Scaffolding firms keep asking us for a swivel coupler, the double clamp that ties a diagonal brace to an upright at whatever angle the job needs. Both tubes are standard 48.3 mm steel to EN 39. One man fits it up high in gloves, so it has to hang on the upright by itself while he lays the brace in from the side. It should turn all the way round, and nothing may come off and fall. He has a 22 mm spanner and pulls about 50 N m.

It has to suit EN 74-1 class A: 6.1 kN working load along the tube, no slip at 7 kN and no failure at 14 kN. Keep the two tube axes within 85 mm of each other, because the offset bends the upright. They get carried by the bucketful, so no more than 1.4 kg each. They stay outdoors in all weather, get thrown about, and are used again for years.

Plan on 500,000 a year, at a works cost of no more than 3 euros. As you know, we're a drop forge with our own cold headers. Two limits to design around: our trimming presses can't punch a hole through a forging, and at assembly we can only deform steel that hasn't been hardened.

## Design

The coupler has two jobs. Each half must grip a smooth tube hard enough that friction holds 7 kN along it, and the joint between the halves must carry the same load while it stays free to turn. The man has to close one half on the upright before he touches the brace, so I need two separate clamps, back to back on a pivot.

**One nut for each tube**

The plain clamp is a loose cap with a bolt on either side. To press the tube with 33 kN, each of its bolts must pull about 17 kN. A hinged jaw with one bolt needs only that same pull, because the jaw is a lever and the hinge supplies the rest. The cap therefore doubles the nuts to tighten and saves nothing on bolt size. A second M14 bolt and nut, less the hinge rivet, would add about 90 g a clamp, which uses up nearly all the margin to 1.4 kg. I take the hinged jaw.

At 50 N m an M14 bolt pulls about 50 / (0.2 × 0.014) = 17.9 kN. The hinge lies 34 mm to the side of the tube's axis, and the bolt's line passes 63.6 mm from the hinge. The jaw thus presses the tube with 17.9 × 63.6 / 34 = 33 kN. Jaw and saddle both rub, so at a friction of 0.15 the grip is 2 × 0.15 × 33 = 10 kN.

The bolt must swing out of the jaw's fork. An eye on a cross pin would do that, but it costs another pin and another drilled hole in each half. Instead I give the bolt a T-head with ball-shaped shoulders of 16 mm radius, which turn in a pocket in the saddle. The head is 22 x 13.5 mm and 25 mm across its corners. The pocket is about 23 mm wide there, so the bolt can't spin under the spanner.

The ball's centre is 26 mm out from the middle. An upright bolt from there would run into the tube, whose radius is 24.15 mm, so the bolt leans out 12 degrees when clamped. It swings a further 26.5 degrees to free the jaw.

The jaw opens 75 degrees, until heels behind its hinge meet the saddle. That leaves the tube a clear way in. On a tube, 18 mm stay between fork and saddle, so the clamp closes on the tube and not on itself.

**Getting the tubes close together**

The pivot sits directly between the two tubes, so every millimetre of head pushes them apart. An M16 bolt and nut, with a head of about 10 mm and a nut of about 13 mm, would put the axes some 88 mm apart, over the limit. I use a 16 mm pin with a 4 mm head at one end and a tail rolled over to 3.5 mm at the other. They lie in recesses 5 mm deep, 1 and 1.5 mm below the seats when both are bedded. The axes come to 73.1 mm apart.

The tail is hollow, so it rolls over without swelling the shank. The riveter runs to a stop that leaves 0.8 mm between the bare turning faces. Zinc takes about 0.3 mm of this, and the rest lets the halves turn. With that play the 34 mm bosses can stay as forged, which saves a facing cut and serves the cost.

At 14 kN the pin sees 14,000 / 201 = 70 MPa in shear, which soft C10C bears, and it rolls easily. Whether it also bears the tilting from the tubes' offset isn't shown yet. Nothing locks the angle, since the triangle of tubes holds it.

**What the dies ask for**

Half a million couplers means a million each of saddles and jaws, which pays for dies. Both are drop-forged in S355, left unhardened and hot-dip galvanized with 70 microns.

The saddle is forged along the pivot's axis, so that boss, tube seat, hinge lug and bolt pocket all draw from two dies. The pocket is sunk from the back and the bolt's opening from the top, with a 2.5 mm web left between them. Our presses can't pierce that web, so it is drilled and broached. The pivot and hinge holes are drilled. Draft is 5 to 7 degrees on most walls and 3 on the lug, where a steeper taper would waste the cheeks' room.

The jaw is forged square to its chord. Its strap is 6.35 mm thick at the rims, with a 3 mm rib along the middle of its back, which stiffens it for less weight than a thicker strap all over. The nut sits in a dish 2.5 mm deep at the fork. One turn is 2 mm, so a nut that slackens by a turn still can't slide off.

**Soft where it is closed up**

Anything deformed at assembly must be unhardened. The bolt's tip is staked to keep the nut on, so the bolt is cold-drawn C45 with a yield of 500 MPa, headed, trimmed and thread-rolled. Tension in the thread is 17,900 / 115 = 155 MPa. With torsion and friction at the ball I estimate about 400 MPa, still to be tested.

An empty clamp mustn't be screwed shut: with no tube to press on, I estimate that jaw and bolt would yield from about 35 N m. So the bolt has a shoulder at the foot of its thread, upset in a split die. It is 14.2 mm thick and still passes the saddle's 14.6 mm window. On a tube the nut is tight 7 mm above its stop. On an empty clamp it runs down to the shoulder, with the fork still about 12 mm off the saddle. The bolt then takes the whole 50 N m, and pull and twist together come to about 300 MPa. This stop needs a test at 50 N m.

The nut isn't deformed, so it can be hardened. It is 23MnB4, 22 mm across flats and 17 mm tall, with a 25.5 mm collar.

The hinge rivet is 10 mm drawn 23MnB4, whose tail can be upset cold. It carries about 17 kN through an 11.4 mm lug between two 6.5 mm cheeks, with 0.8 mm of air a side. Its bending moment is 17 × (11.4 + 4 × 0.8 + 2 × 6.5) / 8 = 59 N m. The shank goes fully plastic at 500 × 10³ / 6 = 83 N m. It won't fold, but by the same sum its surface starts to yield at about 49 N m, so it yields a little at full torque and the joint must be tested. The rivet must become 12 mm thick, which first yields at 500 × π × 12³ / 32 = 85 N m, and the eyes around it must grow. For this the hinge must move out by about 1 mm, as its lug clears the tube by only 0.6 mm. The jaw's stops and the seat's edge beside the lug have to be worked out anew with it.

No piece is bought finished. Bolts, rivets, pin and nuts are all formed from wire, which keeps cutting to the holes, the saddle's window and the nut's thread.

**Assembly**

Each bolt goes through its pocket from behind, so this comes before the saddles are paired. Two keepers are staked out of the pocket's walls behind the head. The nut goes on and the tip is staked. Then the saddles are laid back to back and the pin is rolled over. Last, each jaw goes over its lug and its rivet is set.

**Check against the brief**

- Tubes of 48.3 mm, laid in from the side: met, as the open jaw's tip stands about 33 mm to the side of the tube's axis, and the tube needs 24.15 mm.
- Hangs on the upright by itself: met, as each half has its own jaw and nut. Fitting it in gloves is to be tried.
- Turns all round: met. Only the bosses rub, with 0.5 mm of play, and around them each half stands back at least 4.5 mm.
- Nothing comes off: met by layout. Keepers hold the bolt, staking holds the nut, and rivets and pin are headed at both ends.
- 22 mm spanner: met, as the nut is 22 mm across flats.
- 50 N m: missed by the hinge rivet at 10 mm; the rest is to be tested, as it is close. On a tube I estimate 300 to 350 MPa in the jaw's strap, just under yield, and local yielding at the jaw's knee and the corners of the saddle's window. Those corners, now rounded to 2 mm, need a larger radius. The hinge rivet is a little past its first yield.
- 6.1 kN working load: 30 MPa in the pin. Grip to be tested with the slip load.
- No slip at 7 kN: 10 kN by the sum above. To be tested.
- No failure at 14 kN: the pin bears it in shear. The tilting that comes from the tubes' offset isn't worked out, and must be for the pin, its head and its tail before release. To be tested.
- EN 74-1 marking: missed in part. "EN 74-1 A" is cut into the jaw's die and stands 0.5 mm proud beside the rib. Your own mark and the year go on the rib's other side, once you give them.
- Axes within 85 mm: met, 73.1 mm.
- At most 1.4 kg: met, about 1.2 kg.
- Years outdoors: to be tested. Bolts, rivets and pin carry only 12 microns of zinc and will rust before the forgings. How long that zinc lasts has to be worked out for your sites; if it's too short, they need a thicker coat.
- Thrown about and used again for years: not shown. Drops and repeated tightening are to be tested, keepers and staked tips included.
- 3 euros: not costed. Steel, forging, cutting, zinc and assembly have yet to be added up. The as-forged bosses, the T-head in place of a pinned eye and the headed small parts all serve it.

One weak spot can't stay, as a bent clamp goes back into the bucket and may slip on the next job. A spanner pulled well past 50 N m will bend the fork and the hinge rivet for good. The fork must be thicker and the strap's rib higher, by amounts still to be worked out within the 0.2 kg to spare. The model below doesn't have these changes yet: rivet, hinge, fork, strap, the window's corners and the rest of the lettering all hold up its release.

design.py (build123d, millimetres) builds the pieces and their assembly, and ends with product, the parts list, where each made piece names the folder of its shop programs. Its other words: bodies: what moves as one, the first standing still; joins: how the copies of a body hold; joints: a tree, each at 0 in the pose drawn; holds_by: the pair that keeps a setting, or hand, or load; lifted: off the floor for this move; stops: copies that meet at the end of a range; order: each copy with the way it comes from, and how far; show: about six seconds of the product at work; stands: false if it is held, hung or bolted down; mounted: what a wall, door or bench holds; set: formed after fitting; carries: the load of its use; yearly: how many are made in a year; spec: the ratings, loads, sizes and flows of such a product.

FILE: design.py
"""Drop-forged swivel coupler for two scaffold tubes."""
from math import acos, atan2, cos, degrees, hypot, radians, sqrt, tan

from build123d import *


TUBE_R = 48.3 / 2  # seat and jaw fit scaffold tube to EN 39
DRAFT, LEAST_DRAFT, HINGE_DRAFT = 7, 5, 3
EDGE_R, ROOT_R, CORNER_R = 1.5, 2, 3

# Saddle: z is the swivel's axis, from the turning face; x points to the hinge, y runs along the tube
SEAT_Z = 12
TUBE_Z = SEAT_Z + TUBE_R
BOSS_D, BOSS_DRAFT = 34, 15
PLATE_L, PLATE_W, PLATE_Z = 43, 38.5, 4.5
SADDLE_L, FLANGE_W, LEDGE_W, LIP = 94, 35.5, 29, 0.7
BACK_Z, PARTING_Z, FLANGE_TOP = 7, 9, 11
BODY_TOP, HOUSING_SLOPE, HOUSING_R, HORN_X, HORN_R = 27.5, 16, 5, 24.8, 1.6
HINGE_X, HINGE_Z = 34, 29
SHOULDER_X, SHOULDER_R = 33, 11.5
LUG_R, LUG_SLOPE, LUG_W = 10, 20, 13.5
RECESS_D, RECESS_Z = 24, 7  # for the pivot's head
BALL_X, BALL_Z, BALL_R = -26, 5.5, 16  # the T-head's shoulders and their seats lie on this ball, and the bolt swings about its centre
POCKET_W, POCKET_R, POCKET_ROOM, POCKET_PLAY = 24.7, 14.5, 0.6, 0.05
OPENING_W, WAIST_Z, SILL_Z, WEB = 15.5, 14, 19.5, 2.5  # the web stays in the window until that is pierced
WINDOW_X, WINDOW_L, WINDOW_W = -31, 19.5, 14.6
KEEPER_X, KEEPER_Z, KEEPER_R, KEEPER_L, DENT_L, DENT_W = -28, 9.7, 2.5, 3, 5, 2  # staked out of the pocket's walls behind the T-head
LEAN_IN, LEAN_SHUT, LEAN_OUT = 10, 12, 38.5  # of the bolt: against the sill, in the fork, and against the outer wall

# Jaw: y is the tube's axis, x points to the hinge, the dies close along z
REACH = hypot(HINGE_X, TUBE_Z - HINGE_Z)
JAW_SHUT = degrees(atan2(TUBE_Z - HINGE_Z, HINGE_X))  # its tilt on a tube
JAW_R, JAW_W, JAW_EDGE_R = 30.5, 35.5, 1.2
CHEEK_X, GRIP, WAIST_R = 22, 26, 60  # the jaw narrows toward its cheeks, to this width along the rivet
EYE_R, HEEL_X, HEEL_R = 9.3, 10, 3.3
BACK_ANGLE = degrees(acos((JAW_R - HEEL_R) / (REACH + HEEL_X)))  # where the straight back leaves the bow
FORK_ANGLE = JAW_SHUT + LEAN_SHUT  # the nut's seat is square to the bolt
FORK = Plane(Rot(0, -FORK_ANGLE, 0))
FORK_BACK, NOSE_L, NOSE_R, NECK_R = 29.5, 38, 5, 150
TIP_L, TIP_H, TIP_R, KNEE_H = 46, 24, 2, 14
PRONG_X, PRONG_TAPER, PRONG_R = -34, 7, 15
SLOT_L, SLOT_W, SLOT_DRAFT = 32, 15, 9
DISH_D, DISH_DEPTH, DISH_DRAFT = 26, 2.5, 16  # the nut's seat, whose rim keeps a slack nut on the fork
PANEL_W, PANEL_R, PANEL_DEPTH = 24, 22.5, 1
RIB_R, RIB_H, RIB_W, RIB_ANGLE, RIB_ARC = 27, 3, 16, 85, 120  # along the middle of the back
MARK, LETTER_SIZE, LETTER_Y, LETTER_H = "EN 74-1 A", 5, 11.2, 0.5  # raised beside the rib
GAP_W, GAP_DEPTH, GAP_FLARE = 13, 12, 2  # between the cheeks

# T-bolt and collar nut: ISO metric thread M14 x 2, for a 22 mm scaffold spanner
BOLT_D, PITCH, BOLT_L, THREAD_L, POINT = 14, 2, 75.5, 30, 1.5  # the length counts from the ball's centre
STOP_D, STOP_L = 14.2, 5  # the shoulder at the thread's foot stops the nut on an empty clamp, and still passes the saddle's window
SHANK_D = 12.5  # the wire that the thread is rolled on: 0.2 under the basic pitch diameter, which leaves room for both zinc coats
HEAD_D, HEAD_L, HEAD_W, HEAD_Z, HEAD_EDGE_R = 25, 22, 13.5, 7.5, 0.6  # across its corners the head is wider than the pocket
BURR, BURR_ARC, NICK = 0.5, 30, 1.8  # two chisel nicks spoil the last thread, so that the nut can't come off
NUT_AF, NUT_H, NUT_TOP_D, NUT_SINK_D = 22, 17, 21, 16
COLLAR_D, COLLAR_H, COLLAR_R = 25.5, 3, 0.6
NUT_END = BOLT_L - BURR - NUT_H + (NUT_SINK_D - BOLT_D) / 2  # backed off until its countersink meets the burrs
NUT_STOP = BOLT_L - THREAD_L - (NUT_SINK_D - STOP_D) / 2  # run down until its countersink meets the shoulder

# Hinge rivets and pivot pin
RIVET_D, RIVET_HOLE, CHEEK_HOLE = 10, 10.5, 10.3
RIVET_HEAD_D, RIVET_HEAD_H, RIVET_HEAD_R, RIVET_TAIL_H = 13, 4, 3.5, 3
PIN_D, PIN_HOLE, PIN_HEAD_D, PIN_HEAD_H, PIN_HEAD_R = 16, 16.5, 22, 4, 1.5
PIN_BORE, PIN_TAIL_D, PIN_TAIL_H = 10, 21, 3.5  # the tail is hollow, and is rolled over without swelling the shank
RIVET_NECK_R, FACE_GAP = 0.3, 0.8  # the gap is the pivot's end play, of which the zinc takes 0.3 mm
PIN_GRIP = 2 * RECESS_Z + FACE_GAP

AXIS_Z, TWIST, JAW_OPEN = 20.5, 8, 21.5
LEAN, NUT_AT = {1: 31, 2: LEAN_OUT}, {1: 57.5, 2: 58}
JAW_STOPS = (-16.4, 75)  # from its place on a tube: fork on the housing, heels on the shoulders
LEAN_EMPTY = LEAN_SHUT - JAW_STOPS[0]  # of the bolt, when the jaw is pushed shut without a tube


def polar(r, angle):
    return Vector(r, 0).rotate(Axis.Z, angle)


def slope(height, angle):
    return height * tan(radians(angle))


def round_corners(sketch, *corners):
    """Rounds the corners of a sketch, each given as (a point near it, radius)."""
    for point, radius in corners:
        fillet(sketch.vertices().sort_by_distance(Vector(point))[0], radius)


def pad(x0, x1, width, bottom):
    """A plate across the saddle's parting, drafted toward both dies."""
    with BuildPart() as plate:
        with BuildSketch(Plane.XY.offset(PARTING_Z)) as plan, Locations(((x0 + x1) / 2, 0)):
            RectangleRounded(x1 - x0, width, CORNER_R)
        for z in (bottom, FLANGE_TOP):
            extrude(plan.sketch, z - PARTING_Z, taper=DRAFT)
        levels = plate.edges().group_by(Axis.Z)
        fillet(levels[0] + levels[-1], EDGE_R)
    return plate.part


def block(profile, width, angle):
    """A side profile that stands on the saddle's parting, with drafted sides and rounded edges."""
    with BuildPart() as part:
        extrude(profile, width / 2, both=True)
        draft(part.faces().filter_by(Axis.Y), Plane.XY.offset(PARTING_Z), angle)
        above_foot = part.edges() - part.faces().sort_by(Axis.Z)[0].edges()
        fillet(above_foot.filter_by(Axis.Y, reverse=True), EDGE_R)
    return part.part


def rocked(lean):
    """The bolt's place in the saddle."""
    return Pos(BALL_X, 0, BALL_Z) * Rot(0, -lean, 0)


def bolt_pocket():
    """Sunk from the back. The T-head turns in its ball-shaped roof, and its side walls keep the bolt from spinning at every lean."""
    with BuildPart() as pocket:
        with BuildSketch(Plane.XZ):
            with BuildLine():
                roof = CenterArc((0, 0), POCKET_R, LEAN_IN, 180 - LEAN_IN - DRAFT)
                foot = roof @ 1 + polar(POCKET_R, 270 - DRAFT)
                Polyline(roof @ 1, foot, (BALL_R, foot.Y), roof @ 0)
            make_face()
        extrude(amount=POCKET_W / 2, both=True)
        draft(pocket.faces().filter_by(Axis.Y), Plane.XY, LEAST_DRAFT)
        with BuildSketch(Plane.XZ):
            with BuildLine():
                ball = CenterArc((0, 0), BALL_R + POCKET_PLAY, DRAFT, 90 - DRAFT)
                foot = ball @ 0 + polar(BALL_R, DRAFT - 90)
                Polyline(ball @ 0, foot, (0, foot.Y), ball @ 1)
            make_face()
        revolve(axis=Axis.Z, mode=Mode.INTERSECT)
        split(bisect_by=Plane.YZ.rotated((0, -LEAN_IN, 0)).offset(HEAD_W / 2 + POCKET_ROOM), keep=Keep.BOTTOM)
        fillet(pocket.edges() - pocket.faces().sort_by(Axis.Z)[0].edges(), EDGE_R)
    return rocked(0) * pocket.part


def bolt_opening():
    """Sunk from the top, down to the web. The shank swings in it, and its outer wall is the bolt's stop."""
    foot = Vector(BALL_X, BALL_Z) - polar(SHANK_D / 2 + POCKET_PLAY, LEAN_OUT)
    top = foot + polar(BODY_TOP + SEAT_Z, 90 + LEAN_OUT)
    with BuildPart() as opening:
        with BuildSketch(Plane.XZ):
            Polygon(foot, (BALL_X, SILL_Z), (0, SILL_Z), (0, top.Y), top)
            with Locations((BALL_X, BALL_Z)):
                Circle(POCKET_R + WEB, mode=Mode.SUBTRACT)
        extrude(amount=OPENING_W / 2, both=True)
        draft(opening.faces().filter_by(Axis.Y), Plane.XY.offset(WAIST_Z), -LEAST_DRAFT)
        fillet(opening.edges().filter_by(Axis.Y, reverse=True), EDGE_R)
    return opening.part


def saddle_body():
    end, rise = SADDLE_L / 2, BODY_TOP - PARTING_Z
    with BuildSketch(Plane.XZ) as body:  # bolt housing, tube seat and horn
        roof, horn = (LIP - end + slope(rise, HOUSING_SLOPE), BODY_TOP), (HORN_X - slope(rise, DRAFT), BODY_TOP)
        Polygon((LIP - end, PARTING_Z), (HORN_X, PARTING_Z), horn, roof)
        with Locations((0, TUBE_Z)):
            Circle(TUBE_R, mode=Mode.SUBTRACT)
        round_corners(body, (horn, HORN_R), ((-TUBE_R, BODY_TOP), CORNER_R), (roof, HOUSING_R))
    with BuildSketch(Plane.XZ) as shoulder:  # lies under the jaw's cheeks, on both sides of the lug
        step = Vector(SHOULDER_X, PARTING_Z) + polar(SHOULDER_R, 90 + DRAFT)
        Polygon((PLATE_L / 2, PARTING_Z), (SHOULDER_X, PARTING_Z), step, (PLATE_L / 2, step.Y))
        with Locations((HINGE_X, HINGE_Z)):
            Circle(SHOULDER_R, mode=Mode.SUBTRACT)
        round_corners(shoulder, (step, ROOT_R), ((HORN_X, step.Y), ROOT_R))
    with BuildSketch(Plane.XZ) as lug:
        with BuildLine():
            eye = CenterArc((HINGE_X, HINGE_Z), LUG_R, DRAFT, 180 - LUG_SLOPE - DRAFT)
            back, front = [(p.X + slope(p.Y - PARTING_Z, a), PARTING_Z) for p, a in ((eye @ 0, DRAFT), (eye @ 1, -LUG_SLOPE))]
            Polyline(eye @ 0, back, front, eye @ 1)
        make_face()
    with BuildPart() as saddle:
        with BuildSketch():
            Circle(BOSS_D / 2)
        extrude(amount=PLATE_Z + EDGE_R, taper=-BOSS_DRAFT)
        fillet(saddle.edges().sort_by(Axis.Z)[0], EDGE_R)
        add(pad(-PLATE_L / 2, PLATE_L / 2, PLATE_W, PLATE_Z))
        add(pad(-end, HORN_X + LIP, FLANGE_W, BACK_Z))
        add(pad(0, end + LIP, LEDGE_W, BACK_Z))
        add(block(body.sketch, FLANGE_W - 2 * LIP, LEAST_DRAFT))
        add(block(shoulder.sketch, LEDGE_W - 2 * LIP, DRAFT))
        add(block(lug.sketch, LUG_W, HINGE_DRAFT))
        fillet(saddle.edges(Select.NEW), ROOT_R)
        with BuildSketch(Plane.XY.offset(RECESS_Z)):
            Circle(RECESS_D / 2)
        extrude(amount=SEAT_Z, taper=-DRAFT, mode=Mode.SUBTRACT)
        fillet(saddle.edges(Select.LAST).sort_by(Axis.Z)[0], EDGE_R)
        add(bolt_opening(), mode=Mode.SUBTRACT)
        fillet(saddle.edges(Select.NEW), LIP)
    return saddle.part


def saddle_blank():
    with BuildPart() as saddle:
        add(saddle_body())
        add(bolt_pocket(), mode=Mode.SUBTRACT)
        with BuildSketch(), Locations((WINDOW_X, 0)):
            RectangleRounded(WINDOW_L, WINDOW_W, ROOT_R)
        extrude(amount=BODY_TOP, mode=Mode.SUBTRACT)
        Hole(PIN_HOLE / 2)
        with Locations(Plane.XZ.shift_origin((HINGE_X, 0, HINGE_Z))):
            Hole(RIVET_HOLE / 2)
    return saddle.part


def make_saddle():
    """With the bolt in place, a keeper is staked behind each end of its head."""
    with BuildPart() as saddle:
        add(saddle_blank())
        with Locations([Pos(KEEPER_X, side * POCKET_W / 2, KEEPER_Z) * Rot(90, 0, 0) for side in (1, -1)]):
            Cylinder(KEEPER_R, 2 * KEEPER_L, arc_size=180, align=(Align.CENTER, Align.MIN, Align.CENTER))
            Box(DENT_L, KEEPER_Z, 2 * DENT_W, align=(Align.CENTER, Align.MAX, Align.CENTER), mode=Mode.SUBTRACT)
    return saddle.part


def jaw_profile():
    flare = degrees(acos((TUBE_R + EYE_R) / REACH))  # a tangent leads from the seat into the eye
    eye, heel = Vector(REACH, 0), Vector(REACH + HEEL_X, 0)
    fork = (sqrt(JAW_R**2 - FORK_BACK**2), FORK_BACK), (NOSE_L, FORK_BACK), (TIP_L, TIP_H), (sqrt(TUBE_R**2 - KNEE_H**2), KNEE_H)
    neck, nose, tip, knee = [Vector(-along, height).rotate(Axis.Z, FORK_ANGLE) for along, height in fork]
    with BuildSketch(Plane.XZ) as side:
        with BuildLine():
            bow = RadiusArc(neck, polar(JAW_R, BACK_ANGLE), JAW_R)
            seat = RadiusArc(knee, polar(TUBE_R, flare), TUBE_R)
            Polyline(neck, nose, tip, knee)
            Polyline(bow @ 1, heel + polar(HEEL_R, BACK_ANGLE), heel, eye, eye - polar(EYE_R, flare), seat @ 1)
        make_face()
        for centre, radius in ((eye, EYE_R), (heel, HEEL_R)):
            with Locations(centre):
                Circle(radius)
        round_corners(side, (neck, NECK_R), (nose, NOSE_R), (tip, TIP_R), (knee, CORNER_R), ((heel.X, -HEEL_R), CORNER_R))
    return side.sketch


def nut_dish():
    """Its wall is upright toward the tips, and leans back toward the crown, so that the die draws out."""
    with BuildPart() as dish:
        for height in (0, 2 * DISH_DEPTH):
            with BuildSketch(FORK.offset(FORK_BACK - DISH_DEPTH + height)), Locations((slope(height, DISH_DRAFT) - SLOT_L, 0)):
                Circle(DISH_D / 2 + slope(height, DISH_DRAFT))
        loft()
    return dish.part


def cheek_gap():
    """The room between the cheeks, drafted like the lug and flared toward the heels; its end is square to the jaw's back."""
    with BuildPart() as gap:
        with BuildSketch(), Locations((REACH, 0)):
            Trapezoid(GAP_W + 2 * slope(2 * REACH, GAP_FLARE), 4 * REACH, 90 - GAP_FLARE, rotation=90)
        extrude(amount=JAW_R, both=True)
        draft(gap.faces().filter_by(Axis.Y, tolerance=DRAFT), Plane.XY, HINGE_DRAFT)
        split(bisect_by=Plane(Pos(REACH, 0, 0) * Rot(0, -BACK_ANGLE, 0)).offset(GAP_DEPTH), keep=Keep.BOTTOM)
        fillet(gap.faces().sort_by(Axis.X)[0].edges().sort_by(SortBy.LENGTH)[-2:], ROOT_R)
    return gap.part


def lettering():
    """Its walls stand along z, so that the die draws out."""
    with BuildPart() as letters:
        with BuildSketch(Plane.XY.offset(TUBE_R + 2)), Locations((0, LETTER_Y)):
            Text(MARK, LETTER_SIZE, align=(Align.CENTER, Align.CENTER))
        extrude(amount=JAW_R)
        with BuildSketch(Plane.XZ):  # the letters follow the bow
            Circle(2 * JAW_R)
            Circle(JAW_R + LETTER_H, mode=Mode.SUBTRACT)
        extrude(amount=JAW_W, both=True, mode=Mode.SUBTRACT)
    return letters.part


def jaw_forging():
    with BuildPart() as jaw:
        extrude(jaw_profile(), JAW_W, both=True)
        with BuildSketch(Plane.XY.offset(JAW_R + 1)):  # plan: the jaw narrows toward its cheeks and its prongs' tips
            with BuildLine():
                cheek, bend = GRIP / 2 + slope(JAW_R + 1, LEAST_DRAFT), Vector(PRONG_X, JAW_W / 2)
                tip = bend + polar(JAW_R, 180 + PRONG_TAPER)
                side = FilletPolyline((2 * JAW_R, 0), (2 * JAW_R, cheek), (CHEEK_X, cheek), (0, JAW_W / 2), bend, tip, (tip.X, 0),
                                      radius=[0, WAIST_R, WAIST_R, PRONG_R, 0])
                mirror(side, Plane.XZ)
            make_face()
        extrude(amount=-JAW_R - 2 * EYE_R, taper=LEAST_DRAFT, mode=Mode.INTERSECT)
        sides = jaw.faces().filter_by(lambda face: abs(face.center().Y) > SLOT_W / 2)
        fillet(sides.edges().filter_by(lambda edge: sum(edge in face.edges() for face in sides) == 1), JAW_EDGE_R)
        with BuildSketch(Plane.YZ), Locations((0, TUBE_R + PANEL_DEPTH)):  # sunk panel between the two rims that grip
            Trapezoid(PANEL_W + 4 * PANEL_DEPTH, 2 * PANEL_DEPTH, 45, align=(Align.CENTER, Align.MAX))
        revolve(axis=Axis((0, 0, TUBE_R + PANEL_DEPTH - PANEL_R), (0, 1, 0)), mode=Mode.SUBTRACT)
        rib = Rot(0, 90 - RIB_ANGLE, 0) * Pos(0, 0, JAW_R + RIB_H - RIB_R) * Rot(0, -RIB_ARC / 2, 0)
        with BuildSketch(Plane(rib * Plane.YZ.location)) as section:  # the rib runs out toward fork and hinge
            with Locations((0, RIB_R)):
                Trapezoid(RIB_W, RIB_H + PANEL_DEPTH, 60, align=(Align.CENTER, Align.MAX))
            fillet(section.vertices().group_by(Axis.Y)[-1], CORNER_R)
        revolve(axis=Axis(rib.position, (0, 1, 0)), revolution_arc=RIB_ARC)
        with BuildSketch(FORK.offset(FORK_BACK + 1)):  # the bolt's slot
            SlotCenterPoint((-TIP_L, 0), (-SLOT_L, 0), SLOT_W - 2 * slope(DISH_DEPTH + 1, SLOT_DRAFT))
        extrude(amount=-FORK_BACK, taper=-SLOT_DRAFT, mode=Mode.SUBTRACT)
        fillet(jaw.edges(Select.NEW), JAW_EDGE_R)
        add(cheek_gap(), mode=Mode.SUBTRACT)
        fillet(jaw.edges(Select.NEW), JAW_EDGE_R)
        add(nut_dish(), mode=Mode.SUBTRACT)
        add(lettering())
    return jaw.part


def make_jaw():
    with BuildPart() as jaw:
        add(jaw_forging())
        with Locations(Plane.XZ.shift_origin((REACH, 0, 0))):
            Hole(CHEEK_HOLE / 2)
    return jaw.part


def bolt_profile():
    """Half of the bolt's section as headed; the origin is the centre of its ball-shaped shoulders."""
    r, rim, point_r = SHANK_D / 2, HEAD_D / 2, BOLT_D / 2 - POINT
    edge, neck = ((x, sqrt(BALL_R**2 - x**2)) for x in (rim, r))
    stop_r, stop = STOP_D / 2, BOLT_L - THREAD_L
    with BuildSketch(Plane.XZ) as half:
        with BuildLine():
            RadiusArc(neck, edge, BALL_R)
            Polyline(neck, (r, stop - STOP_L), (stop_r, stop - STOP_L), (stop_r, stop), (r, stop),
                     (r, BOLT_L - r + point_r), (point_r, BOLT_L), (0, BOLT_L), (0, HEAD_Z), (rim, HEAD_Z), edge)
        make_face()
        round_corners(half, ((rim, HEAD_Z), HEAD_EDGE_R), (edge, HEAD_EDGE_R), (neck, EDGE_R))
    return half.sketch


def bolt_blank():
    with BuildPart() as bolt:
        with BuildSketch(Plane.XY.offset(BOLT_L)):  # the thread
            Circle(BOLT_D / 2)
        extrude(amount=-THREAD_L)
        chamfer(bolt.edges().sort_by(Axis.Z)[-1], POINT)
        revolve(bolt_profile(), Axis.Z)
        with BuildSketch():  # the head is trimmed to a square-ended crossbar
            Circle(HEAD_D)
            Rectangle(HEAD_W, HEAD_L, mode=Mode.SUBTRACT)
        extrude(amount=BALL_R, mode=Mode.SUBTRACT)
    return bolt.part


def make_t_bolt():
    """With the nut on, the tip is staked on two sides."""
    r, point_r = BOLT_D / 2, BOLT_D / 2 - POINT
    burr = (point_r, 0), (r, -POINT), (r, -BURR), (r + BURR, 0)
    nick = (point_r, 0), (point_r - NICK, 0), (point_r - NICK / 2, -NICK)
    with BuildPart() as bolt:
        add(bolt_blank())
        for corners, mode in ((burr, Mode.ADD), (nick, Mode.SUBTRACT)):
            with BuildSketch(*[Plane.XZ.rotated((0, 0, turn)) for turn in (90, 270)]), Locations((0, BOLT_L)):
                Polygon(*corners, align=None)
            revolve(axis=Axis.Z, revolution_arc=BURR_ARC, mode=mode)
    return bolt.part


def nut_profile(bore):
    """Half of the nut's section over its corners, countersunk at both ends."""
    r, sink = COLLAR_D / 2, (NUT_SINK_D - bore) / 2
    with BuildSketch(Plane.XZ) as half:
        Polygon((NUT_SINK_D / 2, 0), (r, 0), (r, NUT_H - slope(r - NUT_TOP_D / 2, 30)), (NUT_TOP_D / 2, NUT_H),
                (NUT_SINK_D / 2, NUT_H), (bore / 2, NUT_H - sink), (bore / 2, sink))
        round_corners(half, ((r, 0), COLLAR_R))
    return half.sketch


def make_collar_nut():
    with BuildPart() as nut:
        revolve(nut_profile(BOLT_D), Axis.Z)
        with BuildSketch(Plane.XY.offset(COLLAR_H)):
            Circle(COLLAR_D)
            RegularPolygon(NUT_AF / 2, 6, major_radius=False, mode=Mode.SUBTRACT)
        extrude(amount=NUT_H, mode=Mode.SUBTRACT)
    return nut.part


def rivet_profile(shank_d, length, head_d, head_h, head_r):
    """Half of a rivet's section as headed: the shank stands on z = 0, the head hangs below."""
    with BuildSketch(Plane.XZ) as half:
        Polygon((0, -head_h), (head_d / 2, -head_h), (head_d / 2, 0), (shank_d / 2, 0), (shank_d / 2, length), (0, length))
        round_corners(half, ((head_d / 2, -head_h), head_r), ((shank_d / 2, 0), RIVET_NECK_R))
    return half.sketch


def make_hinge_rivet():
    """As set: both heads have bedded on the drafted cheeks, which widen toward +y."""
    with BuildPart() as rivet:
        Cylinder(RIVET_D / 2, GRIP + RIVET_TAIL_H)
        for side, height, radius in ((-1, RIVET_HEAD_H, RIVET_HEAD_R), (1, RIVET_TAIL_H, EDGE_R)):
            cheek = Plane((0, 0, side * GRIP / 2), z_dir=(0, -slope(1, LEAST_DRAFT), side))
            with BuildSketch(cheek):
                Circle(RIVET_HEAD_D / 2)
            extrude(amount=height)
            fillet(rivet.edges().sort_by(Axis(cheek.origin, cheek.z_dir))[-1], radius)
    return rivet.part


def make_pivot_pin():
    """As set: the hollow tail is rolled over."""
    with BuildPart() as pin:
        revolve(rivet_profile(PIN_D, PIN_GRIP, PIN_HEAD_D, PIN_HEAD_H, PIN_HEAD_R), Axis.Z)
        with BuildSketch(Plane.XY.offset(PIN_GRIP)):
            Circle(PIN_TAIL_D / 2)
            Circle(PIN_BORE / 2, mode=Mode.SUBTRACT)
        extrude(amount=PIN_TAIL_H)
        fillet(pin.edges().group_by(Axis.Z)[-1], ROOT_R)
    return pin.part


HALF = {n: Pos(0, 0, AXIS_Z) * Rot(0, 0, turn) * Rot(-TWIST / 2, 0, 0) * Plane.YZ.offset(FACE_GAP / 2).location for n, turn in ((1, 0), (2, 180))}
HINGE = {n: HALF[n] * Pos(HINGE_X, 0, HINGE_Z) for n in HALF}

JAW = {n: HINGE[n] * Rot(0, JAW_SHUT + JAW_OPEN, 0) * Pos(-REACH, 0, 0) for n in HALF}
RIVET = {n: JAW[n] * Pos(REACH, 0, 0) * Rot(90, turn, 0) for n, turn in ((1, 180), (2, 0))}
BOLT = {n: HALF[n] * rocked(LEAN[n]) for n in HALF}

if __name__ == "__main__":
    saddle, jaw, bolt, nut, rivet = make_saddle(), make_jaw(), make_t_bolt(), make_collar_nut(), make_hinge_rivet()
    assembly = Compound(children=[
        *[HALF[n] * saddle for n in HALF],  # Saddle
        HALF[2] * Pos(0, 0, RECESS_Z) * Rot(180, 0, 0) * make_pivot_pin(),  # Pivot pin-1
        *[JAW[n] * jaw for n in HALF],  # Jaw
        *[RIVET[n] * rivet for n in HALF],  # Hinge rivet
        *[BOLT[n] * bolt for n in HALF],  # T-bolt
        *[BOLT[n] * Pos(0, 0, NUT_AT[n]) * nut for n in HALF],  # Collar nut
    ])


def way(place, x, y, z):
    return (place * Pos(x, y, z)).position - place.position


def setting(n, jaw, lean, nut_at):
    """The joints of half n, from the jaw's opening, the bolt's lean and the nut's height on the bolt."""
    return {f"jaw {n}": jaw - JAW_OPEN, f"bolt {n}": lean - LEAN[n], f"nut {n}": (nut_at - NUT_AT[n]) / PITCH * 360}


NUT_SHUT = (rocked(LEAN_SHUT).inverse() * Pos(0, 0, TUBE_Z)).position.Z + FORK_BACK - DISH_DEPTH  # with a tube clamped
CLAMPED = {n: setting(n, 0, LEAN_SHUT, NUT_SHUT) for n in HALF}

bodies, joints, stops = {"saddle 1": ["Saddle-1", "Pivot pin-1"], "saddle 2": ["Saddle-2"]}, [], []
fit_bolt, fit_jaw = {}, {}

for n in HALF:
    saddle, jaw, bolt, nut = (f"{name} {n}" for name in ("saddle", "jaw", "bolt", "nut"))
    shut, empty, wide = CLAMPED[n], setting(n, JAW_STOPS[0], LEAN_EMPTY, NUT_STOP), setting(n, JAW_STOPS[1], LEAN_OUT, NUT_END)
    inward = setting(n, JAW_STOPS[1], LEAN_IN, NUT_END)
    rock = {"at": BOLT[n].position, "axis": way(HALF[n], 0, -1, 0)}
    bodies |= {jaw: [f"Jaw-{n}", f"Hinge rivet-{n}"], bolt: [f"T-bolt-{n}"], nut: [f"Collar nut-{n}"]}
    joints += [
        {"name": jaw, "type": "hinge", "on": saddle, "moves": jaw, "at": HINGE[n].position, "axis": way(HALF[n], 0, 1, 0),
         "range": [empty[jaw], wide[jaw]], "holds_by": [f"Collar nut-{n}", f"Jaw-{n}"]},
        # The T-head turns between its ball-shaped seat and the keepers
        {"name": bolt, "type": "hinge", "on": saddle, "moves": bolt, **rock,
         "range": [inward[bolt], wide[bolt]], "after": {jaw: wide[jaw]}, "holds_by": "hand"},
        # With a tube in the jaw the nut is tight 7 mm before it meets the bolt's shoulder
        {"name": nut, "type": "screw", "on": bolt, "moves": nut, "at": BOLT[n].position, "axis": way(BOLT[n], 0, 0, 1), "pitch": PITCH,
         "range": [empty[nut], wide[nut]], "after": {jaw: empty[jaw], bolt: empty[bolt]}}]
    stops += [
        *[{"joint": jaw, "at": end[jaw], "between": [f"Jaw-{n}", f"Saddle-{n}"]} for end in (empty, wide)],
        *[{"joint": bolt, "at": end[bolt], "between": [f"T-bolt-{n}", f"Saddle-{n}"]} for end in (inward, wide)],
        *[{"joint": nut, "at": end[nut], "between": [f"Collar nut-{n}", f"T-bolt-{n}"]} for end in (empty, wide)]]
    fit_bolt[n] = [
        {"put": [f"Saddle-{n}"]},
        {"put": [f"T-bolt-{n}"], "turn": {**rock, "angle": shut[bolt]}, "from": way(HALF[n] * rocked(LEAN_SHUT), 0, 0, -1), "travel": 85},
        {"put": [f"Collar nut-{n}"], "from": way(BOLT[n], 0, 0, 1), "travel": 20}]
    fit_jaw[n] = [
        {"put": [f"Jaw-{n}"], "from": way(HALF[n], 0, 0, 1), "travel": 30},
        {"put": [f"Hinge rivet-{n}"], "from": way(RIVET[n], 0, 0, -1), "travel": 45}]

product = {
    "name": "Swivel scaffold coupler",
    "yearly": 500000,
    "pieces": {
        # The forgings are of ductile steel, and are not hardened
        "Saddle": {"folder": "saddle", "material": "structural steel S355", "finish": "zinc steel", "set": True},
        "Jaw": {"folder": "jaw", "material": "structural steel S355", "finish": "zinc steel"},
        # Bolts and hinge rivets are set at assembly, so they aren't quenched: their wire is cold-drawn to a yield of 500 MPa
        "T-bolt": {"folder": "t_bolt", "material": "steel C45", "finish": "zinc steel", "set": True,
                   "threads": [{"male": True, "d": BOLT_D, "pitch": PITCH, "from": [0, 0, BOLT_L - THREAD_L], "to": [0, 0, BOLT_L]}]},
        "Collar nut": {"folder": "collar_nut", "material": "bolt steel 23MnB4", "finish": "zinc steel",
                       "threads": [{"male": False, "d": BOLT_D, "pitch": PITCH, "from": [0, 0, 0], "to": [0, 0, NUT_H]}]},
        "Hinge rivet": {"folder": "hinge_rivet", "material": "bolt steel 23MnB4", "finish": "zinc steel", "set": True},
        "Pivot pin": {"folder": "pivot_pin", "material": "cold-heading steel C10C", "finish": "zinc steel", "set": True}},
    "bodies": bodies,
    # The hinge rivets are tight on the cheeks. The pivot pin is captive between its heads, and can turn in both saddles
    "joins": [["Pivot pin-1", "Saddle-1", "stake"], *[[f"Hinge rivet-{n}", f"Jaw-{n}", "stake"] for n in HALF]],
    # Nothing in the coupler locks the swivel: the triangle of tubes holds its angle
    "joints": [{"name": "swivel", "type": "hinge", "on": "saddle 1", "moves": "saddle 2", "at": [0, 0, AXIS_Z], "axis": [1, 0, 0],
                "holds_by": "hand", "lifted": True}, *joints],
    "stops": stops,
    "order": [*fit_bolt[1], {"group": "second half", "steps": fit_bolt[2]}, {"put": ["@second half"], "from": [-1, 0, 0], "travel": 30},
              {"put": ["Pivot pin-1"], "from": [-1, 0, 0], "travel": 50}, *fit_jaw[1], *fit_jaw[2]],
    "show": [{"move": {f"jaw {n}": 45 for n in HALF}, "seconds": 1},
             *[{"move": {f"{name} {n}": CLAMPED[n][f"{name} {n}"] for n in HALF}, "seconds": t} for name, t in (("jaw", 1), ("bolt", 0.8), ("nut", 1.5))],
             {"move": {"swivel": 225}, "seconds": 2}],
    "stands": False, "mounted": ["Saddle-1"],  # in use half 1 is clamped on the scaffold's upright, which is not drawn
    "carries": [{"on": ["Saddle-2"], "newtons": 6100}],
    "spec": {"grams": 1200, "loads": [{"joint": f"nut {n}", "newton_metres": 50} for n in HALF]},
}
